**Kick-off: laser-guided counterbalanced forklift**

An integrator of automated warehouses wants a driverless counterbalanced forklift that finds its way by laser and fixed reflectors. It will set up each truck in a different customer's hall. Its people drive the truck by hand during set-up, then hand it to a fleet system by radio. Plan for 60 trucks a year.

**Work**
- Rated load 1,200 kg at a load centre of 500 mm, lifted 3,000 mm in no more than 20 s.
- Travel at 1.5 m/s on level indoor floors, in dusty air up to 40 °C, among people.
- Pallets are 1,200 × 800 mm, entered from the short side. Forks must interchange to ISO 2328 class 2A.
- When travelling, the guidance must see over goods stacked to 2,600 mm.

**Room**
- With forks down: at most 1,250 mm wide, 2,400 mm long with forks, and 3,250 mm high.
- The body, without forks, must turn within a radius of 1,200 mm.
- Empty mass at most 3,200 kg, because of the floors.

**Power**
- 48 V. The sites' charging collectors meet the truck's right side with two contacts, 1,299 and 1,371 mm above the floor.
- A flat battery must be exchangeable without a crane.

**Standards**
- ISO 3691-4 for driverless trucks.
- ISO 22915-2 for stability: forward slope of 18% laden at travelling height, 4% at full lift.
- ISO 6292 for braking: 10% of the laden weight.

**Making it**
- Build cost no more than €55,000.
- We are a steel plate fabricator. There is no money for casting patterns or press tools.
- Nothing that a fitter lifts off by hand to reach the drive may weigh more than 25 kg.

**Design reasoning**

## What tips the truck

The load hangs ahead of the front wheels, so the first number is its moment about their axle. With 145 mm from axle to fork face, it is 1,200 × (0.500 + 0.145) = 774 kg m. My sum of the parts gives about 2,860 kg empty, with 1,860 kg on the rear wheel. At a 700 mm wheelbase that resists with 1,860 × 0.7 = 1,302 kg m, or 1.68 times the load.

The other cases are full lift, where the mast stages overlap least, and steering at standstill under the heaviest wheel load.

## Three wheels on a short base

One steered and driven wheel stands at the rear and two load wheels stand beside the mast. At ±90° of steering the truck pivots midway between the load wheels. Its rear corner then sweeps √(500² + 965²) = 1,087 mm.

A 1,000 mm wheelbase would carry the counterweight further back, but the corner would sweep √(500² + 1,265²) = 1,360 mm, over the limit. Two steered drives would need a second motor, gearbox and drive, which the cost aim does not favour.

The battery lies across the body, 880 mm long, between the drive bay and the mast.

## Counterweight without a foundry

A cast block would be compact, but it needs a pattern and a hoist at every drive service. I use 44 plasma-cut S235 slabs, 40 mm thick, about 990 kg in all. The 30 upper ones weigh 17 or 19 kg. Ten of these lie behind the traction motor, where their lever is longest, and only they come off to release the drive. The 14 low slabs weigh 32 kg each, go in by hoist and stay there.

The chassis is welded from laser-cut S355: 8 mm sides, a 20 mm base, a 25 mm drive shelf and a 12 mm bulkhead. The side plates run up to form the outer cheeks of the arch. Rear covers and post strips curve one way only, so plate rolls can form them.

## A mast within the height limit

A single-stage mast would need rails of at least 3,400 mm, because the upper carriage rollers start 400 mm above the floor. That exceeds 3,250 mm. Three stages would be shorter than needed and add rails and rollers. Two stages close to 1,923 mm.

The inner stage rises 1,500 mm and two leaf chains double that. The plungers push 2 × (1,200 + 115) + 155 = 2,785 kg, or 27.3 kN. Two Ø35 plungers have 1,924 mm², so they need 142 bar; the relief valve opens at 180. At that pressure each carries 17.3 kN, against a pinned buckling load of about 67 kN over 1,511 mm. Each chain takes 6.5 kN against a strength of 44 kN.

At full lift the guiding rollers are only 280 mm apart. The payload stands 710 mm ahead of the plungers, so each roller takes about 1,200 × 9.81 × 0.71 / 0.28 / 2 = 14.9 kN, against 72 kN static. On the steel it runs on, that presses 0.418 × √(14,900 × 210,000 / (26 × 44.75)) = about 690 MPa, while S355 starts to yield under a roller at about 1.67 × 355 = 593. Wear there is a weak spot to be tested, and a harder steel for rails and tracks has to be worked out before release. Rails are sawn from rolled 120 × 48 × 15 channel. The inner pair carries a welded track for the top rollers, and is pressed straight afterwards. Turned acetal pads take side thrust and are adjustable from behind.

The bought forks see 5,886 N × 500 mm / 21,333 mm³ = 138 MPa at the heel.

## Driving and turning the rear wheel

**Traction.** Rolling at an assumed 2% takes 4,060 × 9.81 × 0.02 × 0.127 = 101 N m. The 3 kW motor and 24:1 gearbox give 234 N m at 1.5 m/s. Starting at 0.5 m/s² takes 359 N m, against a peak of 560. I buy the drive unit whole, since its gear case would need a pattern.

**Steering.** Scrubbing the tread, 113 mm wide before its edges are rounded, under 2,270 kg takes at most about 0.6 × 22,270 × 0.113 / 4 = 377 N m. A 750 W servo through 50:1 and 5:1 gives 480. The turret hangs in a bought crossed roller ring, rated 173 kN static. The ring's pilot and both servo seats are machined in one set-up, because they fix the gear centres. The ring gear and pinions are turned, hobbed and hardened.

**Load wheels.** Each carries about 1,650 kg laden and is rated 2,000. Its turned 42CrMo4 axle is held at both ends. Each hub has a 170 N m spring-applied brake.

## Seeing over the goods, and seeing people

A laser on the fixed mast would sit below 2,600 mm. A welded arch carries it instead, with its head between 2,867 and 2,915 mm, on a plate that is shimmed level on site.

One safety scanner looks to the rear and two look past the forks. A pressure edge runs low along each flank as far as the load wheel's fork. Alone, it would leave 390 mm beside the wheel bare, where a leg could be crushed unnoticed. A second edge therefore runs on along the fork, 50 mm above the floor and below the axle's head. It stands 19 mm further out than the head, and the flank swings there at a third of its speed at the rear. A hand pendant docks on the rear door for set-up, and the radio antenna stands on the arch.

## Leads that cross moving joints

Six leads reach the turret through a free arch that ends on the steering axis, so steering only twists them. The door's leads follow its hinge axis for the same reason. The pallet sensor's cable runs over its own sheave to a sprung take-up, which follows chain wear. Two fans draw air through filtered vents past the control panel, a 10 mm aluminium plate that is also the drives' heat sink.

## Building and servicing

1. Weld the chassis with a mandrel through all four axle holes, then coat it.
2. Fit the load wheels, slide in the drive unit from the rear and stack the slabs.
3. Fit the power pack and bolt on the outer mast. The payload pulls its upper four M12 screws with 11,772 × 0.82 / 1.23 = 7.8 kN in all.
4. Bring the inner mast in raised, through notches in the outer rails, and lower it on to the plungers.
5. Fit panel and wiring, roll in the battery, and close the covers.

For a battery change, one chock comes off and the 400 kg battery rolls out sideways on five rollers, on to a roller table that the site must set level with them, 610 mm above the floor. The battery could push a loose table away and fall. Each side plate therefore has two slots, 20 mm wide, 240 mm apart and from 450 to 510 mm above the floor. Two drop hooks, which the site's table must have, fall behind the plate there before the chock comes off.

## Check against the brief

- **Load and lift:** 1,200 kg at 500 mm to 3,000 mm, met by calculation. An even load over the full 1,200 mm pallet has its centre at 600 mm; the same moment then allows 774 / 0.745 = 1,039 kg. A cut-out at 1,250 kg alone would let such a load exceed that by 211 kg. The lift therefore cuts out above 1,039 kg, and above 1,250 only when the load is booked with its centre within 500 mm.
- **Lift time:** 15 of 20 s at 200 mm/s, met by calculation. The plungers take 1,924 mm² × 100 mm/s = 11.5 l/min; the pump gives 4.5 cm³ × 2,900 rpm = 13 l/min before leakage.
- **Speed:** 1.5 m/s, met by calculation. Laden, only about 750 kg stays on the drive wheel, so a 0.5 m/s² start needs friction near 0.30 forwards, which presses that wheel down, and about 0.53 in reverse, which unloads it; to be tested, with a gentler ramp in the traction drive if it slips.
- **Width:** 1,111 of 1,250 mm over the lock-out padlock and the pressure edge beside the right load wheel, met.
- **Length:** 2,146 of 2,400 mm from cable hook to fork tips, met.
- **Height:** 2,915 of 3,250 mm, met.
- **Turning radius:** 1,087 of 1,200 mm, met.
- **Mass:** budgeted at 2,500 kg; the parts add up to about 2,860, the excess being counterweight. Under 3,200 either way; to be weighed.
- **Pallets and forks:** forks 450 mm over the outside enter the pallet, met. The carriage has the class 2A height, but its lips have square flanks where the standard slopes them, so interchange is missed. The slope's angle, and the lip's thickness and the hooks' play that go with it, have to be worked out from the standard. Both bars are then to be milled to it and tested with other makers' forks.
- **View over 2,600 mm:** met at travelling height. Above about 1.8 m of lift the rising mast enters the forward view; whether the reflectors beside and behind then suffice is to be tested.
- **Charging and battery change:** 48 V battery, contacts at 1,299 and 1,371 mm, and no crane, met.
- **Hand lifts:** 19 kg at most against 25, met.
- **Stability:** estimated at 18.5% travelling and 7.9% at full lift. The first margin is thin; to be tested.
- **Braking:** (2 × 170 / 0.135 + 8 × 24 / 0.127) / 39,830 N = 10.1%, if the drive wheel, with some 3.4 kN left on it, finds friction of 0.45; to be tested. Above 500 mm of lift the wheel brakes wait 1 s so that the load does not pitch forward. The motor brake alone gives 3.8%, so 10% is missed there, and speed is held to 0.3 m/s. The truck then stops in 0.3² / (2 × 0.038 × 9.81) = 0.12 m; will the buyer accept that in place of 10%?
- **ISO 3691-4:** to be tested, once each safety function's performance level is worked out. No scanner sees the flanks, so steering angle limits their swing to 0.1 m/s, within the edges' travel. Only turning places kept clear of people allow 0.3 m/s.
- **Dust and 40 °C:** to be tested; the control panel's temperature has to be calculated first.
- **Cost:** not costed. Before release, parts and shop hours have to be priced against €55,000, and the hours set against 60 trucks a year. Cut slabs, one bought drive unit, rolled covers and stock mast channel serve it.

## Square lips

The model below still lacks the sloped lips. They hold up its release, since the brief demands them.

design.py (build123d, millimetres) builds the pieces and their assembly, and ends with product, the parts list, where each made piece names the folder of its shop programs. Part 1 of 6:

FILE: design.py
"""Laser-guided counterbalanced forklift: 1,200 kg to 3,000 mm. x runs across, y from the rear to the forks, z up."""

import math
from functools import cache

from build123d import *


SIDES = (-1, 1)  # left, right
CLEAR = {3: 3.4, 4: 4.5, 5: 5.5, 6: 6.6, 8: 9, 10: 11, 12: 13.5, 16: 17.5}  # ISO 273 clearance holes
PITCH = {3: 0.5, 4: 0.7, 5: 0.8, 6: 1, 8: 1.25, 10: 1.5, 12: 1.75, 16: 2}
PAYLOAD, LOAD_CENTRE = 1200, 500
EDGE_BREAK = 0.3  # on the cut edges of plates and covers that a hand meets; sawn ends and all other cut edges are deburred
SHEAVE_END_ROOM, PIVOT_END_ROOM = 1, 0.7  # under the clips of the pins that pass two welded plates
SEAT_BAND = (-0.008, 0.008)  # on the sliding bearing seats of axles and sheave pins, which are masked for plating and go in greased


def arc_through(low, high, radius):
    """Centre (y, z) and radius of an arc that bulges to the rear."""
    chord = math.dist(low, high)
    rise = math.sqrt(radius**2 - chord**2 / 4) / chord
    return (low[0] + high[0]) / 2 + rise * (high[1] - low[1]), (low[1] + high[1]) / 2 - rise * (high[0] - low[0]), radius


def y_on(arc, z, inset=0):
    return arc[0] - math.sqrt((arc[2] - inset) ** 2 - (z - arc[1]) ** 2)


def slope_on(arc, z):
    return math.asin((z - arc[1]) / arc[2])


def run_on(arc, z0, z1):
    return arc[2] * (slope_on(arc, z1) - slope_on(arc, z0))


def grid(xs, ys):
    return [(x, y) for x in xs for y in ys]


def both(v):
    return -v, v


def ring_of(count, radius, first=0, centre=(0, 0)):
    turns = [math.radians(first + 360 * k / count) for k in range(count)]
    return [(centre[0] + radius * math.cos(a), centre[1] + radius * math.sin(a)) for a in turns]


# ---- Body outline
HALF, SIDE_T = 500, 8
INSIDE = HALF - SIDE_T
BELLY, DECK, TOP, FRONT = 60, 1574, 2705, 835
REAR_R, CROWN_Z = 5000, 1160
REAR = (REAR_R, CROWN_Z, REAR_R)
FLARE_R, FLARE_TOP, FLARE_FOOT = 1870, 1090, 240
FLARE = (FRONT + FLARE_R, FLARE_TOP, FLARE_R)

# ---- Arch
POST_W, POST_T, ROOF_T, POST_BLEND_R = 150, 3, 5, 50
POST_IN, ROOF_Z = HALF - POST_W, TOP - ROOF_T
POST_X = (POST_IN + POST_T + INSIDE) / 2
POST_REAR = arc_through((y_on(REAR, DECK), DECK), (522, TOP), 2320)
POST_FRONT = arc_through((249, DECK), (656, TOP), 1750)
REAR_STRIP_Z, FRONT_STRIP_Z = (DECK + 0.6, ROOF_Z), (DECK + 0.1, ROOF_Z - 2)
TUBE_D, TUBE_WALL, TUBE_PROUD = 65, 2, 5
TUBE_L = 2 * (POST_IN + POST_T + TUBE_PROUD)
TUBES = [(205, 1980), (372, 2383), (556, 2663)]
POST_VENT_D, POST_LEAD, LEAD_D = 14, (617, 2683), 18
BEACON_AT, BEACON_THREAD = (-428, 585), 20
LASER_Y, LASER_LIFT, LASER_PLATE_T = 562, 20, 6
LASER_FEET, LASER_FIXING = grid(both(55), both(30)), grid(both(30), [0])
ANTENNA_AT, BRIDGE_W, BRIDGE_H, BRIDGE_D, BRIDGE_T = (417, 605), 138, 52, 55, 3

# ---- Lights
LENS_W, LENS_T, LED_W, LED_T, LED_SLOT, LENS_LAP = 26, 3, 14, 4, 16, 12
ARCH_LIGHT_Z = (1798, 2682)
SIDE_LIGHT_AT, SIDE_LIGHT_L = (339, 984), 374
INDICATOR_AT, INDICATOR_L = (355, 1369), 216

# ---- Fittings of the side plates; the right side mirrors the left
OPENING_Y, OPENING_Z, OPENING_R = (392, 738), (597, 1194), 40
TABLE_CATCHES, TABLE_CATCH_W, TABLE_CATCH_H = [(445, 480), (685, 480)], 20, 60  # slots for the drop hooks of the battery's roller table
VENTS, VENT_W, VENT_H, VENT_CUT, VENT_DEEP = [(104, 1390), (468, 1390), (104, 734)], 120, 124, 92, 22
FAN_FIXING = [(-35.75, -35.75), (35.75, 35.75)]  # 80 mm fan
LOUVRES, LOUVRE_PITCH, LOUVRE_H, LOUVRE_R, LOUVRE_HALF, LOUVRE_RIBS = 12, 7.4, 4, 150, 41, both(19.5)
ISOLATOR_AT, ISOLATOR_CUT = (614, 1335), (64, 144)  # on the right the charging plate has this place
ISOLATOR_FIXING, TOGGLE_PITCH, HASP_AT, PADLOCK_DROOP = grid(both(22), both(100)), 66, (-62, 13), 28
PLAQUE_AT, PLAQUE_W, PLAQUE_H, PLAQUE_RIM, PLAQUE_T = (656, 327), 232, 168, 9, 2
PLAQUE_FIXING = grid(both(PLAQUE_W / 2 - 6), both(PLAQUE_H / 2 - 4.5))
EDGE_Y, EDGE_Z, EDGE_H, EDGE_RAIL_T, EDGE_OUT = (165, 708), 86, 26, 5, 28
EDGE_MID, EDGE_L, EDGE_FIXING, EDGE_LEAD = sum(EDGE_Y) / 2, EDGE_Y[1] - EDGE_Y[0], (-200, 0, 200), -250
WHEEL_EDGE_Y, WHEEL_EDGE_Z, WHEEL_EDGE_FIXING, WHEEL_EDGE_LEAD = (711, 1095), 50, (-140, 0, 140), -165  # on the load wheel's fork, below the axle's head
WHEEL_EDGE_MID, WHEEL_EDGE_L = sum(WHEEL_EDGE_Y) / 2, WHEEL_EDGE_Y[1] - WHEEL_EDGE_Y[0]
EDGE_LINK_X, EDGE_LINK_D = 462, 12  # the lead between the two edges passes the base plate here
STATION_AT, STATION_A, STATION_H, STATION_BRACKET_T = (875, 1202), 68, 53, 6
STATION_FIXING = grid(both(20), both(27))

# ---- Frame
BASE_T, BASE_REAR, LEDGE_Y, LEDGE_HALF, WELL_R = 20, 128, 830, 215, 170
FLOOR = BELLY + BASE_T
BULKHEAD_Y, BULKHEAD_T = 790, 12
BAY_FRONT = BULKHEAD_Y - BULKHEAD_T
PARTITION_Y, PARTITION_T = 380, 8
BAY_REAR = PARTITION_Y + PARTITION_T
WALL_X, WALL_T, WALL_REAR = 228, 10, 205  # jacks go under the base plate at the two walls
TOW_EYE_D, FRONT_EYE, REAR_EYE, TOW_LUG = 30, (860, 335), (160, 330), (120, 290)  # towing and lashing eyes in the wheel plates and the walls
SHELF_Z, SHELF_T, SHELF_REAR, SHELF_BAY = 375, 25, 70, 425
SHELF_TOP = SHELF_Z + SHELF_T
TRAY_Z, TRAY_T, LOFT_Z, LOFT_T, DECK_T = 545, 10, 1205, 8, 6
UNDER_DECK = DECK - DECK_T
HATCH_HALF, HATCH_Y = 345, (400, 750)
LID_HALF, LID_Y, LID_T, LID_GAP = 388, (281, 830), 3, 30
LID_TOP = DECK + LID_GAP + LID_T
LID_FIXING = grid(both(368), (310, 590)) + grid(both(120), [770])
DUCT_X, DUCT_D, DUCT_Z = 445, 70, 1270  # cable ways through the partition
POST_DUCT_Y, OUTLET_Z, OUTLET_D, HOSE_X, SIGNAL_X, MAST_OUTLET, NOTCH_X = 140, 1290, 36, 238, 380, (-100, 1500), 380
OUTLETS = grid(both(HOSE_X) + both(SIGNAL_X), [OUTLET_Z]) + [MAST_OUTLET]

# ---- Counterweight
# Two low and two high stacks stand beside the drive unit, and one on its plate. No upper slab weighs over 20 kg, and none lies over a servo or a screw of that plate.
SLAB_T, LOW_SLABS, HIGH_SLABS, SLAB_R = 40, 7, 10, 12
LOW_SLAB_X, LOW_SLAB_Y, LOW_SLAB_BOLTS = (242, 486), (195, 615), (290, 570)
HIGH_SLAB_X, HIGH_SLAB_Y, HIGH_SLAB_RODS, SLAB_FLUE = (274, 486), (100, 376), (150, 230), (445, 165)
REAR_SLAB_HALF, REAR_SLAB_Y, REAR_SLAB_EAR, REAR_SLAB_RODS = 232, (62, 203), (270, 132), grid(both(170), [135])
SLAB_WELL_R = 122  # room for the traction motor to swing
STACK_H, SLAB_ROD_L = HIGH_SLABS * SLAB_T, 450
LOW_SLAB_MID, HIGH_SLAB_MID, BOLT_WAY_D = sum(LOW_SLAB_X) / 2, sum(HIGH_SLAB_X) / 2, 44

# ---- Load wheels
AXLE_Y, WHEEL_R, WHEEL_W = 965, 135, 90
CHEEK_T, CHEEK_R, CHEEK_Z, CHEEK_FOOT, CHEEK_REAR, CHEEK_EYE = 5, 135, 143, 10, 705, 122
CHEEK_FIXING = ring_of(4, 90)
BOX_R, BOX_FOOT, BOX_REAR, BOX_BACK_T = CHEEK_R - 3, CHEEK_FOOT + 3, CHEEK_REAR + 3, 10
WHEEL_BOX_W, WHEEL_PLATE_T, WHEEL_PLATE_NOSE, GUSSET_Z, TENON_Z, TENON_H = 100, 15, 1105, 420, (140, 330), 40
WHEEL_PLATE_X, WHEEL_X = INSIDE - WHEEL_BOX_W - WHEEL_PLATE_T, INSIDE - WHEEL_BOX_W / 2
AXLE_D, AXLE_HEAD_D, AXLE_HEAD_H, AXLE_FLATS, AXLE_FLAT_H = 40, 82, 14, 68, 7
AXLE_SEAT_L, AXLE_L, AXLE_THREAD, AXLE_PITCH = 118, 134, 35, 1.5  # M35 x 1.5 for a KM7 nut
AXLE_NECK_D, AXLE_NECK_PLAY, AXLE_FLOAT = 50, 0.25, 1  # the neck floats in the side plate, and so takes up what welding leaves in the fork's width and line
WHEEL_BEARING, BEARING_GAP, SPACER_D, SPACER_BORE = (40, 80, 18), 48, 50, 40.2  # 6208
BEARING_FACE, WHEEL_HUB_D, HUB_KEY, WHEEL_WEB = BEARING_GAP / 2 + WHEEL_BEARING[2], 108, (12, 3.5), (15, 35)
WHEEL_BRAKE_D, DISC_PACK, WHEEL_BRAKE_FIXING, WHEEL_BRAKE_LEAD = 186, (-10, 6), ring_of(4, 75, 45), (AXLE_Y - 75, WHEEL_R)
WHEEL_BRAKE_RELEASE, ARMATURE_T = ring_of(2, 75, 90), 12  # for towing, two M8 screws through the wheel plate draw the armature off

# ---- Drive and steering
DRIVE_Y, DRIVE_R, DRIVE_W, DRIVE_TAPER, STEER_RANGE = 265, 127, 127, 7, 90
DRIVE_PLATE_HALF, DRIVE_PLATE_Y, DRIVE_PLATE_T, DRIVE_PLATE_EYE = 270, (-160, 175), 25, 242
DRIVE_PLATE_TOP, DRIVE_BOLTS = SHELF_TOP + DRIVE_PLATE_T, grid(both(250), (-115, 85))
SLEW_D, SLEW_OD, SLEW_B, SLEW_TRACK, SLEW_SINK = 160, 295, 35, 227.5, 10.8  # crossed roller ring RU228
SLEW_PILOT, PILOT_PLAY, SEAT_PLAY = 4, 0.15, 0.04
SLEW_Z, SLEW_INNER, SLEW_OUTER = SHELF_TOP + SLEW_PILOT - SLEW_B, ring_of(12, 92, 15), ring_of(12, 135, 15)
MODULE, GEAR_TEETH, PINION_TEETH, GEAR_W, GEAR_BOSS, GEAR_BOSS_D, BACKLASH = 3, 105, 21, 25, 3, 210, 0.15
GEAR_Z, PINION_X = SLEW_Z - GEAR_BOSS - GEAR_W, MODULE * (GEAR_TEETH + PINION_TEETH) / 2
PINION_BORE, PINION_HUB_D, PINION_L, PINION_PLAY, PINION_WASHER = 30, 50, 45, 0.02, (13, 35, 5)  # sliding fit 30 H7/h6
KEY_W, KEY_L, KEY_OUT = 8, 40, 3.3  # key DIN 6885, 8 x 7 x 40: 66 MPa on its flank at the rated torque, 105 at the peak
NOSE_D, SERVO_FLANGE_D, SERVO_FIXING, SERVO_SHAFT_D = 72, 116, ring_of(4, 49), 35  # each servo lifts out through its seat with its pinion on
HELICAL_RATIO, BEVEL_RATIO, LAYSHAFT_X, HELICAL_R, CASE_WALL = 6, 4, 88, 83, 6
CASE_LEG = (DRIVE_W / 2 + 4, LAYSHAFT_X + 36)
HUB_FIXING, MOTOR_FIXING = ring_of(5, 42, 90), ring_of(4, 71, 45)
MOTOR_Z, MOTOR_D, MOTOR_L, MOTOR_FLANGE_T = 432, 170, 240, 15
BRAKE_Z, BRAKE_D, BRAKE_L, BRAKE_FIXING = MOTOR_Z + MOTOR_L, 128, 48.4, ring_of(3, 56, 90)
RELEASE_X, RELEASE_L = 76, 95  # the brake's hand lever
ENCODER_PLATE_T, ENCODER_FIXING, ENCODER_SOCKETS, ENCODER_REACH = 6, grid(both(36), [0]), grid(both(9), [28]), 42
ANGLE_SOCKETS, ANGLE_ENCODER_H = grid([0], both(12)), 94
ARM_Y, ARM_HALF, ARM_CLIP_Z, ARM_WINDOW = -78, 38, 115, (both(27), (40, 82))  # the encoder plate's arm for the motor's leads
BUNDLE_D, CLIP_D, CLIP_T, CLIP_W, CLIP_REACH, LEAD_POST_AT, LEAD_POST_L, LOOP_TOP = 28, 34, 2, 20, 26, (374, 1000), 160, 1180
ARM_POST_L = -ARM_Y - ENCODER_PLATE_T - CLIP_D / 2  # it brings the clip's eye on to the steering axis
STOP_Z, STOP_T, STOP_TIP, STOP_ARMS = 280, 15, HELICAL_R + 10, (LAYSHAFT_X - 14, LAYSHAFT_X + 16)

# ---- Mast
STROKE = 1500
RAIL_W, RAIL_H, RAIL_WALL, RAIL_Y, RAIL_FOOT = 120, 48, 15, 940, 35
ROLLER, STUB_PILOT, STUB_COLLAR, STUB_COLLAR_D, STUB_SHORT = (45, 89.5, 30), 25, 5, 56, 7
# Each pad is set from behind its stub, with the mast together: to 0.2 at the rail's tightest place, and so to 0.6 on the mean
PAD_D, PAD_T, PAD_SINK, PAD_SPIGOT, PAD_LIFT, PAD_PLAY = 55, 3.8, 1.5, 3, 0.6, 0.6  # the adjuster lifts its pad by 0 to 2
ADJUSTER_THREAD, ADJUSTER_L, ADJUSTER_T, ADJUSTER_KEY, JAM_L = 16, 28, STUB_SHORT - PAD_SPIGOT, 8, 12
ROLLER_ROOM = STUB_COLLAR + ROLLER[2] + PAD_LIFT + PAD_T + PAD_PLAY
RAIL_REAR, OUTER_X = RAIL_Y - RAIL_W / 2, 210
INNER_X, RAIL_GAP = OUTER_X - RAIL_WALL - ROLLER_ROOM, RAIL_W - 2 * RAIL_WALL
HEAD_Z, HEAD_T, HEAD_HALF, HEAD_Y, HEAD_R = 1883, 40, 268, (825, 935), (75, 30)
MAST_TOP, OUTER_TOP = HEAD_Z + HEAD_T, HEAD_Z - 3
BAND_T, BAND_H, BAND_R, BAND_REAR = 10, 50, 16, 828
TIE_T, TIE_H, TIE_R, TIE_Z, TOP_TIE_Z, TIE_EYE = 12, 125, 28, (FLOOR, 1310), 1703, (63, 80, 20)
TIE_BOLTS = grid(both(105), (30, 95))
FOOT_TIE_T, FOOT_TIE_H = 12, 100
ANCHOR_PLATE_T, ANCHOR_PLATE_FRONT = 20, 866
CYLINDER_AT, BARREL_D, PLUNGER_D, BARREL_Z, BARREL_BASE = (HOSE_X, 900), 45, 35, (115, 1872), 50
LUG_T, CLAMP_Z, CLAMP_T, CLAMP_D, CLAMP_SCREW, CLAMP_EAR, CLAMP_TURN = 20, 1750, 15, 63, 35, 10, 55
# The inner mast runs on its foot rollers and on the outer mast's top rollers: 1,780 apart when down, 280 at full lift
MAST_TRACK_W, MAST_TRACK_Y, MAST_TRACK_FOOT, RAIL_NOTCH_Z = 35, (900, 920), 210, 1700
FOOT_ROLLER_Z, TOP_ROLLER_AT, CARRIAGE_ROLLER_Z = 65, (MAST_TRACK_Y[1] + RAIL_GAP / 2, 1845), (85, 400)
WEAR_PLUG_AT, WEAR_PLUG_L, WEAR_PLUG_PLAY = (176, 1805), 30, 0.5  # backs the track when the mast swings to the rear
SHEAVE_AT, SHEAVE_BORE, SHEAVE_W, SHEAVE_HUB_W, CHAIN_R, CHAIN_X = (892, 1825), 35, 28, 30, 45, 54
CHAIN_PITCH, CHAIN_D, CHAIN_PLATE, CHAIN_PIN = 12.7, 12, 2.08, 5.09  # leaf chain LH0844, ISO 4347
HANGER_T, HANGER_GAP, TONGUE_HALF, PIN_HEAD_D, PIN_HEAD_H, PIN_KEEPER = 8, 31, 82, 64, 4, [(0, 25)]
HANGER_X, CABLE_SHEAVE_W = CHAIN_X - HANGER_GAP / 2 - HANGER_T, 19.6
FORK_CABLE_X, FORK_CABLE_D, GLAND_D, GLAND_PITCH, OVERTRAVEL = 16.5, 7, 16, 1.5, 10
# The pallet sensor's cable hangs on a sprung sleeve, which follows the chains' stretch and wear and pulls with 23 to 58 N
TAKE_UP_AT, TAKE_UP_RANGE, TAKE_UP_T, TAKE_UP_BORE = (FORK_CABLE_X, SHEAVE_AT[0] - CHAIN_R, 1545), (-12, 22), 15, 16
SPRING_WIRE, SPRING_D, SPRING_COILS, SPRING_FREE, SPRING_L = 1.8, 22, 11, 90, 55
REFLECTOR_X, REFLECTOR_Y, REFLECTOR_T, REFLECTOR_FIXING = (148, 380), (712, 840), 3, grid((165, 205), [855])
RANGER_AT, RANGER_FIXING, RANGER_LEAD = (320, 768), grid(both(38), [38]), 716
WIRE_AT, WIRE_ENCODER_AT, WIRE_ENCODER_FIXING = (235, 1022), (975, 335), grid([0], both(32))

# ---- Carriage (ISO 2328 class 2A) and forks
FORK_W, FORK_T, FORK_L, FORK_Z, FORK_X, TIP_L, TIP_T, TIP_W = 80, 40, 950, 5, 185, 140, 26, 68
BAR_L, BAR_H, BAR_T, LIP_W, LIP_H, CARRIAGE_H = 500, 100, 30, 16, 13, 407
BAR_Y = AXLE_Y + WHEEL_R + 10 - FORK_T - BAR_T  # a pallet at the forks' heel is 10 ahead of the tyres
BAR_Z = FORK_Z + 76
BAR_TOP, FORK_BACK = BAR_Z + CARRIAGE_H, BAR_Y + BAR_T
NOTCH_W, NOTCHES = 13, [s * (FORK_X - 50 * k) for s in SIDES for k in range(3)]
HOOK_W, HOOK_H, HOOK_PLAY, HOOK_SLACK, HOOK_GRIP, HEEL_R = 70, 30, 0.5, 0.8, 10, 20
CARRIAGE_T, CARRIAGE_REAR, CARRIAGE_FOOT = 15, 905, 50
CARRIAGE_X = INNER_X - RAIL_WALL - ROLLER_ROOM - CARRIAGE_T
YOKE_Z, END_STOPS, WIRE_EYE_Z = BAR_Z + BAR_H - ANCHOR_PLATE_T, grid(both(238), [-70]), -35
PALLET_SENSOR_D, PALLET_SENSOR_FIXING, PALLET_BEAMS = 36, grid(both(12), [30]), (-27, -12)  # from the lower bar's underside

# ---- Rear covers
SKIN_HALF, SEAM_Z, SEAM_GAP, DOOR_TOP, DOOR_T, COVER_T = INSIDE - 3, 626, 6, 1559, 2, 3
EDGE_TAB_W, EDGE_TAB_H, DOOR_TAB_X, COVER_TAB_X = 12, 3, -209, 135  # small tabs that stand in the gaps over the door and over the lower cover
DOOR_FOOT, COVER_TOP = SEAM_Z + SEAM_GAP / 2, SEAM_Z - SEAM_GAP / 2
PIVOT, PIVOT_D, PIVOT_HEAD, DOOR_SWING = (31, 1538), 12, 18, 80
RIB_X, RIB_T, RIB_DEEP, RIB_Z = 483, 6, 32, (660, 1556)
BRACE_Z, BRACE_T, BRACE_DEEP = (775, 1130), 4, 28
STRUT_FOOT, STRUT_HEAD, STRUT_X, STRUT_EYE, STRUT_PIN_D, STRUT_SPACER_L = (56, 871), (21, 1283), 468.5, 10, 8, 18
LIP_HALF, LIP_Z, LIP_T, PACKER_H, PACKER_T, SEAL_W, SEAL_T = 440, (600, 650), 4, 20, 3, 10, 6  # the foam is squeezed by a third
TAB_W, TAB_L, TAB_T, TAB_HOLE, TAB_CLEAR = 45, 38, 6, 20, 5.8  # coarse holes for the welded tabs' M5 screws
TAB_BEVEL = 11  # the tabs' ends lie against the leaning cover
TAB_LEAN = TAB_T * math.tan(math.radians(TAB_BEVEL))
HIGH_TABS, LOW_TABS = (-440, -300, 300, 440), (-196, 196, 440)
LATCH_Z, LATCH_CUT, LATCH_FIXING = 706, (56, 76), grid(both(37), [0])
STOP_AT, BUTTON_X, BUTTON_Z, SELECTOR_Z, PANEL_HOLE = (82, 1257), (149, 200, 251), 1252, 1189, 22.3
PENDANT_AT, PENDANT_D, PENDANT_H, DOCK_D, DOCK_T, DOCK_FIXING = (-186, 1284), 194, 51, 170, 6, grid(both(55), [0])
MAGNET_D, MAGNET_T, MAGNETS = 20, 5, ring_of(3, 55, 90)
HOOK_WIRE, HOOK_BEND, HOOK_HALF, HOOK_TOP, HOOK_DROP, HOOK_OUT, HOOK_UP = 6, 10, 34, 70, 246, 76, 52
SCANNER_X, SCANNER_BACK, SCANNER_Z, SCANNER_W, SCANNER_D, SCANNER_H = -334, 171, 106, 112, 112, 140
FRONT_SCANNER_AT, SCANNER_FIXING = (311, 983), grid(both(30), [SCANNER_H + 13])  # level with the tyres' front, beside the carriage
SCANNER_ARM_T, SCANNER_ARM_H = 10, 44
FENDER_X, FENDER_REAR, FENDER_T, FENDER_Z = 268, 1025, 20, (83, 272)  # under and over each front scanner, 10 ahead of it and 5 behind the forks' face
BEAM_NOTCH_Y, BEAM_NOTCH_Z = 1070, (112, 184)
STAND_T, STAND_FIXING = 6, grid(both(35), [-28])
GUARD_R, GUARD_T, GUARD_HALF, GUARD_NOSE, GUARD_TOP, GUARD_PLATE_T, GUARD_GAP = 125, 3, 103, 54, 255, 4, 7
GUARD_SWEEP, GUARD_FIXING = math.asin(GUARD_HALF / GUARD_R), grid(both(80), [100])
GUARD_DEEP, GUARD_H = 120, GUARD_TOP - FLOOR - 2 * GUARD_PLATE_T
DISPLAY_RUN, DISPLAY_Z, DISPLAY_R = (66, 136), (123, 154), 8
STRAP_AT = (190, 175)

# ---- Battery, power pack and control panel
BATTERY_L, BATTERY_W, BATTERY_Y, BATTERY_TOP, BATTERY_KEEL_R, BATTERY_CORNER = 880, 320, 565, 1091, 25, 12
TRACK_D, TRACK_Z, TRACK_SPINDLE, TRACK_X, GUIDE_T, GUIDE_H = 40, 590, 12, (-360, -180, 0, 180, 360), 6, 110
GUIDE_FLARE_L, GUIDE_FLARE_ANGLE = 40, 10
BATTERY_Z, GUIDE_GAP = TRACK_Z + TRACK_D / 2, BATTERY_W + 6
CHOCK_W, CHOCK_L, CHOCK_H, CHOCK_T, CHOCK_FIXING = 50, 120, 75, 10, grid([24], both(35))
CHOCK_X, CHOCK_Y = BATTERY_L / 2 + 0.5, BATTERY_Y - (BATTERY_W - CHOCK_L) / 2 + 5
PLUG_AT, PLUG_FIXING, LOFT_DUCT = (-200, 440), grid([0], both(32)), (-60, 436)
PACK_Y, PACK_FIXING, MOUNT_H = 590, grid(both(100), both(100)), 20
PACK_AXIS, PACK_BLOCK, PUMP_SINK = (0, 100), 50, 8.5
PUMP_FIXING, TANK_FIXING, GAUGE_PORT = grid(both(52), (70, 130)), grid(both(97), (60, 140)), (-27, -30, 165)
PANEL_HALF, PANEL_Z, PANEL_T, FLANGE_T = 400, (830, 1520), 10, 8
PANEL_FIXING = grid(both(380), (850, 1175, 1500))
PANEL_MODULES = {  # middle (x, z), width, height, depth
    "Steering drive": ((-240, 950), 150, 120, 50), "Traction drive": ((0, 950), 180, 155, 60), "Pump drive": ((240, 950), 180, 155, 60),
    "Main fuse": ((-290, 1190), 130, 40, 40), "Line contactor": ((-130, 1190), 100, 60, 75), "Converter": ((50, 1190), 180, 90, 45),
    "Steering fuse": ((-200, 1075), 110, 36, 36), "Control fuse": ((-70, 1115), 110, 36, 36),
    "Return contactor": ((-330, 1105), 100, 60, 75), "Charge contactor": ((320, 1110), 100, 60, 75), "Precharge resistor": ((-290, 1250), 80, 24, 26),
    "Terminal strip": ((260, 1190), 180, 45, 42), "Vehicle computer": ((-240, 1420), 220, 130, 55), "Safety controller": ((10, 1420), 170, 100, 105),
    "Standby supply": ((180, 1095), 140, 80, 45),
}
LOFT_MODULES = {"Charge fuse": ((40, 1470), 130, 40, 40), "Charge return contactor": ((230, 1470), 100, 60, 75)}  # on the bulkhead, under the lid
MODULES = PANEL_MODULES | LOFT_MODULES
BOARD_AT, BOARD_W, BOARD_H, BOARD_T, BOARD_LIFT = (250, 1420), 120, 80, 1.6, 10
BOARD_FIXING = grid(both(BOARD_W / 2 - 5), both(BOARD_H / 2 - 5))
BOARD_OUTPUTS = {name: 16 * k - 40 for k, name in enumerate(("left indicator", "arch", "beacon", "side", "fans", "right indicator"))}  # along its top edge
BOARD_SUPPLY, BOARD_INPUTS, BOARD_ROW = 38, -12, 33.5  # along its lower edge


def module_fixing(name):
    _, w, h, _ = MODULES[name]
    return grid(both(w / 2 - 8), both(h / 2 - 8) if "drive" in name else [0])


def about(centre, points):
    return [(centre[0] + u, centre[1] + v) for u, v in points]


def module_holes(names):
    return [p for name in names for p in about(MODULES[name][0], module_fixing(name))]


# ---------------------------------------------------------------- features
CUT = Mode.SUBTRACT


def span(xs, ys, radius=0, mode=Mode.ADD):
    """A rectangle between two x and two y."""
    with Locations((sum(xs) / 2, sum(ys) / 2)):
        size = abs(xs[1] - xs[0]), abs(ys[1] - ys[0])
        return RectangleRounded(*size, radius, mode=mode) if radius else Rectangle(*size, mode=mode)


def holes(points, d):
    with Locations(*points):
        Circle(d / 2, mode=CUT)


def block(xs, ys, zs, mode=Mode.ADD):
    with Locations((min(xs), min(ys), min(zs))):
        Box(*(abs(b - a) for a, b in (xs, ys, zs)), align=Align.MIN, mode=mode)


def rod(d, z0, z1, at=((0, 0),), mode=Mode.ADD):
    """Round bars along z."""
    with Locations(*[(x, y, (z0 + z1) / 2) for x, y in at]):
        Cylinder(d / 2, abs(z1 - z0), mode=mode)


def rod_x(d, x0, x1, at=((0, 0),), mode=Mode.ADD):
    with Locations(*[((x0 + x1) / 2, y, z) for y, z in at]):
        Cylinder(d / 2, abs(x1 - x0), rotation=(0, 90, 0), mode=mode)


def rod_y(d, y0, y1, at=((0, 0),), mode=Mode.ADD):
    with Locations(*[(x, (y0 + y1) / 2, z) for x, z in at]):
        Cylinder(d / 2, abs(y1 - y0), rotation=(90, 0, 0), mode=mode)


def pad(xs, ys, zs, radius, mode=Mode.ADD):
    """A block with rounded upright edges."""
    with BuildSketch(Plane.XY.offset(min(zs)), mode=Mode.PRIVATE) as plan:
        span(xs, ys, radius)
    extrude(plan.sketch, abs(zs[1] - zs[0]), mode=mode)


def turn(profile, mode=Mode.ADD):
    """Revolves (diameter, z) points about z."""
    with BuildSketch(Plane.XZ, mode=Mode.PRIVATE) as section:
        with BuildLine():
            Polyline(*[(d / 2, z) for d, z in profile], close=True)
        make_face()
    revolve(section.sketch, Axis.Z, mode=mode)


def sink(points, z, d, up=True):
    """Countersunk holes for ISO 10642 screws, from the face at z."""
    with Locations(*[Location((x, y, z), (0 if up else 180, 0, 0)) for x, y in points]):
        CounterSinkHole(CLEAR[d] / 2, 1.12 * d, counter_sink_angle=90)


def arc_edge(arc, z0, z1, inset=0):
    return ThreePointArc(*[(y_on(arc, z, inset), z) for z in (z0, (z0 + z1) / 2, z1)])


def roll(radius, run, ys, zs, mode=Mode.ADD):
    """A band of rolled sheet. It leaves the origin along x and curls up; run is measured on its outside."""
    axis = Axis((0, 0, radius), (0, -1, 0))
    with BuildSketch(Plane.YZ, mode=Mode.PRIVATE) as section:
        span(ys, zs)
    revolve(section.sketch.rotate(axis, math.degrees(run[0] / radius)), axis, math.degrees((run[1] - run[0]) / radius), mode=mode)


def on_roll(radius, run, y):
    """A place on the outside of a rolled sheet, with z into the sheet."""
    a = run / radius
    return Location((radius * math.sin(a), y, radius * (1 - math.cos(a))), (0, -math.degrees(a), 0))


def flange(start, end, t, radius, angle, leg, taper=0):
    """Bends a leg up from the edge of a sheet that lies to the left of start-end."""
    a, b, up = Vector(*start), Vector(*end), Vector(0, 0, t)
    along = (b - a).normalized()
    out, hinge = along.cross(Vector(0, 0, 1)) * leg, Axis(a + Vector(0, 0, t + radius), -along)
    revolve(Face(Wire.make_polygon([a, b, b + up, a + up])), hinge, angle)
    face = Face(Wire.make_polygon([a, b, b + out - along * taper, a + out + along * taper]))
    extrude(face.rotate(hinge, angle), t, dir=Vector(0, 0, 1).rotate(Axis((0, 0, 0), -along), angle))


def dress(sheet, t, size):
    """Breaks the cut edges of a sheet on both faces, but for those of its screw holes; size 0 leaves it as cut."""
    through = lambda edge: edge.geom_type == GeomType.LINE and abs(edge.length - t) < 0.01
    screw_hole = lambda edge: edge.is_closed and edge.length < math.pi * CLEAR[10]
    if size:
        chamfer([edge for face in sheet.faces() if any(map(through, face.edges())) for edge in face.edges() if not through(edge) and not screw_hole(edge)], size)


def u_section(half, depth, t, radius):
    """A flat bar bent to a U, with its back on y = 0."""
    with BuildSketch(mode=Mode.PRIVATE) as section:
        span(both(half), (0, 3 * depth), radius + t)
        span(both(half - t), (t, 3 * depth), radius, CUT)
        span(both(half), (0, depth), mode=Mode.INTERSECT)
    return section.sketch


def gear_outline(teeth):
    """Involute teeth of 20 degrees, the first on +x."""
    pitch = MODULE * teeth / 2
    base, tip, root = pitch * math.cos(math.radians(20)), pitch + MODULE, pitch - 1.25 * MODULE
    involute = lambda r: math.tan(math.acos(base / r)) - math.acos(base / r)
    half = lambda r: (math.pi * MODULE / 2 - BACKLASH) / (2 * pitch) + involute(pitch) - involute(max(r, base))
    at = lambda r, a: (r * math.cos(a), r * math.sin(a))
    foot, step, edges = max(base, root), 2 * math.pi / teeth, []
    for mid in (k * step for k in range(teeth)):
        for s in SIDES:
            edges.append(Edge.make_three_point_arc(*[at(r, mid + s * half(r)) for r in (foot, (2 * foot + tip) / 3, tip)]))
            if foot > root:
                edges.append(Edge.make_line(at(root, mid + s * half(foot)), at(foot, mid + s * half(foot))))
        edges.append(Edge.make_three_point_arc(*[at(tip, mid + s * half(tip)) for s in (-1, 0, 1)]))
        edges.append(Edge.make_three_point_arc(*[at(root, mid + a) for a in (half(foot), step / 2, step - half(foot))]))
    return Face(Wire(edges))


# ---------------------------------------------------------------- chassis
@cache
def make_side_plate(side, edge=EDGE_BREAK):
    """Flank, wheel fork and outer cheek of the post in one plate, drawn in the vehicle's y and z."""
    with BuildPart() as plate:
        with BuildSketch() as outline:
            with BuildLine():
                arc_edge(REAR, BELLY, DECK)
                arc_edge(POST_REAR, DECK, TOP)
                Line((y_on(POST_REAR, TOP), TOP), (y_on(POST_FRONT, TOP), TOP))
                arc_edge(POST_FRONT, TOP, DECK)
                Polyline((y_on(POST_FRONT, DECK), DECK), (FRONT, DECK), (FRONT, FLARE_TOP))
                arc_edge(FLARE, FLARE_TOP, FLARE_FOOT)
                Polyline((y_on(FLARE, FLARE_FOOT), FLARE_FOOT), (AXLE_Y, BELLY), (y_on(REAR, BELLY), BELLY))
            make_face()
            fillet(outline.vertices().sort_by_distance((y_on(REAR, DECK), DECK, 0))[0], POST_BLEND_R)
            span((BOX_REAR, AXLE_Y + BOX_R), (BOX_FOOT, CHEEK_Z))
            with Locations((AXLE_Y, CHEEK_Z)):
                Circle(BOX_R)
            span(OPENING_Y, OPENING_Z, OPENING_R, CUT)
            with Locations(*TABLE_CATCHES):
                RectangleRounded(TABLE_CATCH_W, TABLE_CATCH_H, 3, mode=CUT)
            with Locations(*VENTS):
                Rectangle(VENT_CUT, VENT_CUT, mode=CUT)
            for at, length in ((SIDE_LIGHT_AT, SIDE_LIGHT_L), (INDICATOR_AT, INDICATOR_L)):
                with Locations(at):
                    RectangleRounded(LED_SLOT, length - 2 * LENS_LAP, 2, mode=CUT)
            holes([(AXLE_Y, WHEEL_R)], AXLE_NECK_D)
            holes(about((AXLE_Y, WHEEL_R), CHEEK_FIXING) + [(EDGE_MID + y, EDGE_Z) for y in EDGE_FIXING], 5)
            holes([(EDGE_MID + y, EDGE_Z) for y in both(EDGE_LEAD)] + [(WHEEL_EDGE_MID + WHEEL_EDGE_LEAD, WHEEL_EDGE_Z)], 7)
            holes([(WHEEL_EDGE_MID + y, WHEEL_EDGE_Z) for y in WHEEL_EDGE_FIXING], 5)
            holes([PIVOT], PIVOT_D + 0.2)
            holes([STRUT_FOOT], STRUT_PIN_D)
            holes([TUBES[-1]], POST_VENT_D)
            with Locations(ISOLATOR_AT):
                RectangleRounded(*ISOLATOR_CUT, 4, mode=CUT)
            if side < 0:
                holes(about(PLAQUE_AT, PLAQUE_FIXING), 3)
        extrude(amount=SIDE_T)
        sink(about(ISOLATOR_AT, ISOLATOR_FIXING), SIDE_T * (side > 0), 4, up=side > 0)
        dress(plate, SIDE_T, edge)
    return plate.part


@cache
def make_base_plate():
    with BuildPart() as plate:
        with BuildSketch():
            span(both(INSIDE), (BASE_REAR, BULKHEAD_Y))
            span(both(LEDGE_HALF), (BASE_REAR, LEDGE_Y), 10)  # the mast stands on this ledge
            span(both(WELL_R), (0, DRIVE_Y), mode=CUT)
            holes([(0, DRIVE_Y)], 2 * WELL_R)
            holes(grid(both(LOW_SLAB_MID), LOW_SLAB_BOLTS), 16)
            holes(about((SCANNER_X, GUARD_NOSE), GUARD_FIXING) + about((SCANNER_X, SCANNER_BACK), STAND_FIXING) + [STRAP_AT], 6)
            holes([(x, tab_y(FLOOR) + TAB_HOLE) for x in LOW_TABS], TAB_CLEAR)
            holes(grid(both(EDGE_LINK_X), [WHEEL_EDGE_MID + WHEEL_EDGE_LEAD]), EDGE_LINK_D)
        extrude(amount=BASE_T)
    return plate.part


def tab_y(z):
    """Where a tab with its underside at z meets the lower cover."""
    return max(y_on(REAR, z, COVER_T), y_on(REAR, z + TAB_T, COVER_T) + TAB_LEAN)


@cache
def make_drive_wall():
    with BuildPart() as plate:
        with BuildSketch():
            span((WALL_REAR, BAY_FRONT), (FLOOR, SHELF_Z))
            Polygon(TOW_LUG, (WALL_REAR, TOW_LUG[1] - 20), (WALL_REAR, SHELF_Z), (TOW_LUG[0], SHELF_Z), align=None)
            holes([REAR_EYE], TOW_EYE_D)
        extrude(amount=WALL_T)
    return plate.part


@cache
def make_steering_stop():
    """The gear case meets one of the arms just past its range."""
    with BuildPart() as plate:
        with BuildSketch():
            span((0, WALL_X - STOP_TIP), both(STOP_ARMS[1]), 5)
            span((25, WALL_X), both(STOP_ARMS[0]), 15, CUT)
        extrude(amount=STOP_T)
    return plate.part


@cache
def make_bulkhead():
    with BuildPart() as plate:
        with BuildSketch():
            span(both(INSIDE), (FLOOR, UNDER_DECK))
            holes([p for z in TIE_Z for p in about((0, z), TIE_BOLTS)], 12)
            with Locations(*grid(both(WHEEL_PLATE_X + WHEEL_PLATE_T / 2), TENON_Z)):
                Rectangle(WHEEL_PLATE_T + 0.3, TENON_H + 0.3, mode=CUT)
            holes(OUTLETS, OUTLET_D)
            holes(module_holes(LOFT_MODULES), 5)
        extrude(amount=BULKHEAD_T)
    return plate.part


@cache
def make_drive_shelf():
    with BuildPart() as plate:
        with BuildSketch():
            span(both(INSIDE), (SHELF_REAR, BAY_FRONT))
            span(both(WALL_X), (0, SHELF_BAY), 30, CUT)
            holes(about((0, DRIVE_Y), DRIVE_BOLTS) + grid(both(HIGH_SLAB_MID), HIGH_SLAB_RODS), 16)
            holes(grid(both(LOW_SLAB_MID), LOW_SLAB_BOLTS), BOLT_WAY_D)
            holes([(x, tab_y(SHELF_Z - TAB_T) + TAB_HOLE) for x in HIGH_TABS], TAB_CLEAR)
            for s in SIDES:  # cable ways
                span((s * (NOTCH_X - 25), s * (NOTCH_X + 25)), (0, HIGH_SLAB_Y[0]), 12, CUT)
        extrude(amount=SHELF_T)
    return plate.part


@cache
def make_partition():
    with BuildPart() as plate:
        with BuildSketch():
            span(both(INSIDE), (SHELF_TOP, UNDER_DECK))
            span(both(DRIVE_PLATE_HALF + 10), (0, DRIVE_PLATE_TOP + 10), 8, CUT)
            holes(PANEL_FIXING, 8)
            holes(grid(both(DUCT_X), [DUCT_Z]), DUCT_D)
        extrude(amount=PARTITION_T)
    return plate.part


@cache
def make_battery_shelf():
    with BuildPart() as plate:
        with BuildSketch():
            span(both(INSIDE), (BAY_REAR, BAY_FRONT))
            holes(grid(both(LOW_SLAB_MID), LOW_SLAB_BOLTS[1:]), BOLT_WAY_D)
            holes([(s * x, y) for s in SIDES for x, y in about((CHOCK_X, CHOCK_Y), CHOCK_FIXING)], 10)
        extrude(amount=TRAY_T)
    return plate.part


@cache
def make_battery_guide():
    """Guides the battery in from its flared ends, and carries the rollers' spindles in its slots."""
    seat, half = TRACK_Z - TRAY_Z - TRAY_T, BATTERY_L / 2 - GUIDE_FLARE_L - 2
    with BuildPart() as plate:
        with BuildSketch():
            span(both(half), (0, GUIDE_H))
            for x in TRACK_X:
                span((x - TRACK_SPINDLE / 2 - 0.2, x + TRACK_SPINDLE / 2 + 0.2), (seat - TRACK_SPINDLE / 2, 2 * GUIDE_H), 3, CUT)
        extrude(amount=GUIDE_T)
        flange((half, 0), (half, GUIDE_H), GUIDE_T, 1.5 * GUIDE_T, GUIDE_FLARE_ANGLE, GUIDE_FLARE_L)
        flange((-half, GUIDE_H), (-half, 0), GUIDE_T, 1.5 * GUIDE_T, GUIDE_FLARE_ANGLE, GUIDE_FLARE_L)
    return plate.part


@cache
def make_pump_shelf():
    with BuildPart() as plate:
        with BuildSketch():
            span(both(INSIDE), (BAY_REAR, BAY_FRONT))
            holes(about((0, PACK_Y), PACK_FIXING), 8)
            holes(about(PLUG_AT, PLUG_FIXING), 6)
            holes([LOFT_DUCT], DUCT_D)
        extrude(amount=LOFT_T)
    return plate.part


@cache
def make_deck():
    with BuildPart() as plate:
        with BuildSketch():
            span(both(INSIDE), (y_on(REAR, DECK), BULKHEAD_Y))
            span(both(HATCH_HALF), HATCH_Y, 25, CUT)
            holes(grid(both(POST_X), [POST_DUCT_Y]), DUCT_D)
            holes(LID_FIXING, 6)
        extrude(amount=DECK_T)
    return plate.part


@cache
def make_wheel_plate():
    """Inner leg of the load wheel's fork. Two tenons place it in the bulkhead; its nose shields the front scanner, and is notched for the beam."""
    brow = FENDER_Z[1] + FENDER_T
    with BuildPart() as plate:
        with BuildSketch():
            Polygon((BOX_REAR, BOX_FOOT), (WHEEL_PLATE_NOSE, BOX_FOOT), (WHEEL_PLATE_NOSE, brow), (1000, brow), (BULKHEAD_Y + 25, GUSSET_Z),
                    (BULKHEAD_Y, GUSSET_Z), (BULKHEAD_Y, BELLY), (BOX_REAR, BELLY), align=None)
            span((BEAM_NOTCH_Y, 2 * WHEEL_PLATE_NOSE), BEAM_NOTCH_Z, 8, CUT)
            for z in TENON_Z:
                span((BAY_FRONT + 2, BULKHEAD_Y), (z - TENON_H / 2, z + TENON_H / 2))
            holes([(AXLE_Y, WHEEL_R)], AXLE_D)
            holes(about((AXLE_Y, WHEEL_R), WHEEL_BRAKE_FIXING + WHEEL_BRAKE_RELEASE), CLEAR[8])
            holes([WHEEL_BRAKE_LEAD], LEAD_D)
            holes([FRONT_EYE], TOW_EYE_D)
        extrude(amount=WHEEL_PLATE_T)
    return plate.part


@cache
def make_scanner_arm():
    """Stands out from the wheel plate; drawn about the scanner's two screws."""
    with BuildPart() as arm:
        with BuildSketch() as outline:
            span((-40, WHEEL_PLATE_X - FRONT_SCANNER_AT[0]), both(SCANNER_ARM_H / 2))
            fillet(outline.vertices().group_by(Axis.X)[0], 6)
            holes([(x, 0) for x, _ in SCANNER_FIXING], 6)
        extrude(amount=SCANNER_ARM_T)
    return arm.part


@cache
def make_scanner_fender():
    """Welded to the wheel plate's nose; it takes a skewed pallet, or a load that is set down on it."""
    with BuildPart() as fender:
        with BuildSketch() as outline:
            span((FENDER_X, WHEEL_PLATE_X), (FENDER_REAR, WHEEL_PLATE_NOSE))
            fillet(outline.vertices().group_by(Axis.X)[0], 12)
        extrude(amount=FENDER_T)
    return fender.part


@cache
def make_take_up_bracket():
    """Stands out from the bulkhead; drawn about the cable."""
    with BuildPart() as bracket:
        with BuildSketch() as outline:
            span(both(22), (BULKHEAD_Y - TAKE_UP_AT[1], ANCHOR_PLATE_FRONT - TAKE_UP_AT[1]))
            fillet(outline.vertices().group_by(Axis.Y)[-1], 12)
            holes([(0, 0)], TAKE_UP_BORE)
        extrude(amount=TAKE_UP_T)
    return bracket.part


@cache
def make_wheel_box_back():
    with BuildPart() as plate:
        with BuildSketch():
            span(both(WHEEL_BOX_W / 2), (0, BELLY - BOX_FOOT))
        extrude(amount=BOX_BACK_T)
    return plate.part


@cache
def make_station_bracket():
    with BuildPart() as plate:
        with BuildSketch() as outline:
            span((BULKHEAD_Y - STATION_AT[0], STATION_A / 2 + 2), both(STATION_A / 2 + 2))
            fillet(outline.vertices().group_by(Axis.X)[-1], 6)
            holes(STATION_FIXING, CLEAR[4])
        extrude(amount=STATION_BRACKET_T)
    return plate.part


@cache
def make_low_slab():
    with BuildPart() as slab:
        with BuildSketch():
            span(both((LOW_SLAB_X[1] - LOW_SLAB_X[0]) / 2), LOW_SLAB_Y, 15)
            holes(grid([0], LOW_SLAB_BOLTS), CLEAR[16])
        extrude(amount=SLAB_T)
    return slab.part


@cache
def make_high_slab():
    """Drawn for the right side, and turned over on the left; the low vent draws air up its notched corner."""
    with BuildPart() as slab:
        with BuildSketch() as outline:
            span(HIGH_SLAB_X, HIGH_SLAB_Y)
            span((SLAB_FLUE[0], HALF), (0, SLAB_FLUE[1]), mode=CUT)
            fillet(outline.vertices(), SLAB_R)
            holes(grid([HIGH_SLAB_MID], HIGH_SLAB_RODS), CLEAR[16])
        extrude(amount=SLAB_T)
    return slab.part


@cache
def make_rear_slab():
    """Lies behind the motor, where its weight has the longest lever; its ears stop short of the drive plate's screws."""
    with BuildPart() as slab:
        with BuildSketch() as outline:
            span(both(REAR_SLAB_HALF), REAR_SLAB_Y)
            span(both(REAR_SLAB_EAR[0]), (REAR_SLAB_Y[0], REAR_SLAB_EAR[1]))
            holes([(0, DRIVE_Y)], 2 * SLAB_WELL_R)
            fillet(outline.vertices().filter_by(lambda corner: abs(corner.X) > 1), SLAB_R)
            holes(REAR_SLAB_RODS, CLEAR[16])
        extrude(amount=SLAB_T)
    return slab.part


@cache
def make_battery_chock():
    """Rolled angle; its upright leg reaches 20 up the battery's end."""
    with BuildPart() as chock:
        block((0, CHOCK_W), both(CHOCK_L / 2), (0, CHOCK_T))
        block((0, CHOCK_T), both(CHOCK_L / 2), (0, CHOCK_H))
        rod(CLEAR[10], 0, CHOCK_T, CHOCK_FIXING, CUT)
    return chock.part

# ---------------------------------------------------------------- arch
@cache
def make_post_cheek(edge=EDGE_BREAK):
    with BuildPart() as plate:
        with BuildSketch():
            with BuildLine():
                rear, front = arc_edge(POST_REAR, DECK, ROOF_Z), arc_edge(POST_FRONT, DECK, ROOF_Z)
                Line(rear @ 0, front @ 0)
                Line(rear @ 1, front @ 1)
            make_face()
            holes(TUBES, TUBE_D + 0.4)
            holes([POST_LEAD], LEAD_D)
        extrude(amount=POST_T)
        dress(plate, POST_T, edge)
    return plate.part


@cache
def make_post_back():
    start, end = (run_on(POST_REAR, REAR_STRIP_Z[0], z) for z in ARCH_LIGHT_Z)
    with BuildPart() as strip:
        roll(POST_REAR[2], (0, run_on(POST_REAR, *REAR_STRIP_Z)), both(INSIDE - POST_X), (0, POST_T))
        roll(POST_REAR[2], (start + LENS_LAP, end - LENS_LAP), both(LED_SLOT / 2), (-1, POST_T + 1), CUT)
    return strip.part


@cache
def make_post_front():
    radius = POST_FRONT[2] + POST_T
    with BuildPart() as strip:
        roll(radius, (0, run_on(POST_FRONT, *FRONT_STRIP_Z) * radius / POST_FRONT[2]), both(INSIDE - POST_X), (0, POST_T))
    return strip.part


@cache
def make_cross_tube():
    with BuildPart() as tube:
        rod(TUBE_D, -TUBE_L / 2, TUBE_L / 2)
        rod(TUBE_D - 2 * TUBE_WALL, -TUBE_L / 2, TUBE_L / 2, mode=CUT)
    return tube.part


@cache
def make_sensor_plate():
    with BuildPart() as plate:
        with BuildSketch():
            span(both(INSIDE), (y_on(POST_REAR, ROOF_Z), y_on(POST_FRONT, ROOF_Z)))
            holes(about((0, LASER_Y), LASER_FEET), 5)
            holes([BEACON_AT], BEACON_THREAD)
            holes([ANTENNA_AT, (0, POST_LEAD[0])], LEAD_D)
        extrude(amount=ROOF_T)
    return plate.part


@cache
def make_antenna_bridge():
    with BuildPart() as bridge:
        extrude(u_section(BRIDGE_W / 2, BRIDGE_H, BRIDGE_T, BRIDGE_T), BRIDGE_D / 2, both=True)
        rod_y(16.5, 0, BRIDGE_T, mode=CUT)
    return bridge.part


@cache
def make_laser_plate():
    with BuildPart() as plate:
        with BuildSketch():
            RectangleRounded(128, 78, 6)
            holes([(0, 0)], 20)
            holes(LASER_FEET + LASER_FIXING, CLEAR[6])  # the feet's M5 screws have room to align the laser
        extrude(amount=LASER_PLATE_T)
    return plate.part


@cache
def make_arch_lens():
    radius = POST_REAR[2] + LENS_T
    with BuildPart() as lens:
        roll(radius, (0, run_on(POST_REAR, *ARCH_LIGHT_Z) * radius / POST_REAR[2]), both(LENS_W / 2), (0, LENS_T))
        fillet(lens.edges().filter_by(lambda edge: abs(edge.length - LENS_T) < 0.01), LENS_W / 2 - 1)
    return lens.part


@cache
def make_lens(length):
    with BuildPart() as lens:
        with BuildSketch():
            SlotOverall(length, LENS_W, rotation=90)
        extrude(amount=LENS_T)
    return lens.part


# ---------------------------------------------------------------- covers
def tabbed_skin(run, t, tab_x):
    """A rolled rear panel with one tab on its top edge."""
    roll(REAR_R, (0, run + EDGE_TAB_H), both(SKIN_HALF), (0, t))
    for s in SIDES:
        roll(REAR_R, (run, run + 2 * EDGE_TAB_H), (tab_x + s * EDGE_TAB_W / 2, s * HALF), (-1, t + 1), CUT)


@cache
def make_door(edge=EDGE_BREAK):
    place = lambda x, z: on_roll(REAR_R, run_on(REAR, DOOR_FOOT, z), x)
    drilled = [([STOP_AT] + grid(BUTTON_X, (BUTTON_Z, SELECTOR_Z)), PANEL_HOLE), (about(PENDANT_AT, DOCK_FIXING), CLEAR[4]),
               ([PENDANT_AT], LEAD_D), (about((0, LATCH_Z), LATCH_FIXING), CLEAR[4])]
    with BuildPart() as skin:
        tabbed_skin(run_on(REAR, DOOR_FOOT, DOOR_TOP), DOOR_T, DOOR_TAB_X)
        for points, d in drilled:
            with Locations(*[place(*p) for p in points]):
                Cylinder(d / 2, 4 * DOOR_T, mode=CUT)
        with Locations(place(0, LATCH_Z)):
            Box(LATCH_CUT[1], LATCH_CUT[0], 4 * DOOR_T, mode=CUT)
        dress(skin, DOOR_T, edge)
    return skin.part


@cache
def make_door_rib():
    with BuildPart() as rib:
        with BuildSketch():
            with BuildLine():
                outer, inner = arc_edge(REAR, *RIB_Z, DOOR_T), arc_edge(REAR, *RIB_Z, DOOR_T + RIB_DEEP)
                Line(outer @ 0, inner @ 0)
                Line(outer @ 1, inner @ 1)
            make_face()
            holes([PIVOT], PIVOT_D + 0.2)
            holes([STRUT_HEAD], 6.2)
        extrude(amount=RIB_T)
    return rib.part


@cache
def make_door_brace():
    """Stands on edge behind the skin; its ends slope to clear the gas springs."""
    with BuildPart() as brace:
        with BuildSketch():
            half = [(RIB_X, 0), (RIB_X, 10), (RIB_X - 55, BRACE_DEEP)]
            Polygon(*half, *[(-x, y) for x, y in reversed(half)], align=None)
        extrude(amount=BRACE_T)
    return brace.part


def pivot_pin_profile():
    groove = RIB_X - HALF - PIVOT_END_ROOM
    return [(0, 3), (PIVOT_HEAD - 2, 3), (PIVOT_HEAD, 2), (PIVOT_HEAD, 0), (PIVOT_D - 0.1, 0), (PIVOT_D - 0.1, groove), (9, groove),
            (9, groove - 1.15), (PIVOT_D - 0.1, groove - 1.15), (PIVOT_D - 0.1, groove - 3.5), (PIVOT_D - 1.1, groove - 4), (0, groove - 4)]


@cache
def make_pivot_pin():
    with BuildPart() as pin:
        turn(pivot_pin_profile())
    return pin.part


def strut_journal(seat):
    """For the eye of a gas spring and its DIN 6799 clip; z runs inward from the face at x = seat."""
    collar = seat - STRUT_X - STRUT_EYE / 2 - 0.2
    groove = collar + STRUT_EYE + 0.4
    return [(0, groove + 3), (6.9, groove + 3), (7.9, groove + 2.5), (7.9, groove + 0.8), (6, groove + 0.8), (6, groove), (7.9, groove), (7.9, collar)], collar


def door_stud_profile():
    journal, collar = strut_journal(RIB_X)
    return journal + [(18, collar), (18, 0), (6, 0), (6, -4.5), (5, -5), (0, -5)]


def strut_pin_profile():
    """A clevis pin through side plate, spacer and eye."""
    journal, _ = strut_journal(HALF)
    return journal[:-1] + [(journal[-1][0], 0), (11, 0), (11, -1.5), (0, -1.5)]


@cache
def make_door_stud():
    with BuildPart() as stud:
        turn(door_stud_profile())
    return stud.part


@cache
def make_strut_pin():
    with BuildPart() as pin:
        turn(strut_pin_profile())
    return pin.part


@cache
def make_lower_cover(edge=EDGE_BREAK):
    window = run_on(REAR, BELLY, FLOOR - 2), run_on(REAR, BELLY, GUARD_TOP + GUARD_GAP)
    with BuildPart() as skin:
        tabbed_skin(run_on(REAR, BELLY, COVER_TOP), COVER_T, COVER_TAB_X)
        roll(REAR_R, window, (SCANNER_X - GUARD_HALF - GUARD_GAP, SCANNER_X + GUARD_HALF + GUARD_GAP), (-1, COVER_T + 1), CUT)
        dress(skin, COVER_T, edge)
    return skin.part


@cache
def make_cover_lip():
    """Stiffens the cover's top edge; the door shuts on it, and the latch grips behind it."""
    with BuildPart() as lip:
        with BuildSketch():
            span(both(LIP_HALF), (LIP_Z[0] - SEAM_Z, LIP_Z[1] - SEAM_Z), 4)
        extrude(amount=LIP_T)
    return lip.part


@cache
def make_lip_packer():
    """Sets the lip back, to leave room for the foam."""
    with BuildPart() as packer:
        with BuildSketch():
            span(both(LIP_HALF), (LIP_Z[0] - SEAM_Z, LIP_Z[0] + PACKER_H - SEAM_Z), 4)
        extrude(amount=PACKER_T)
    return packer.part
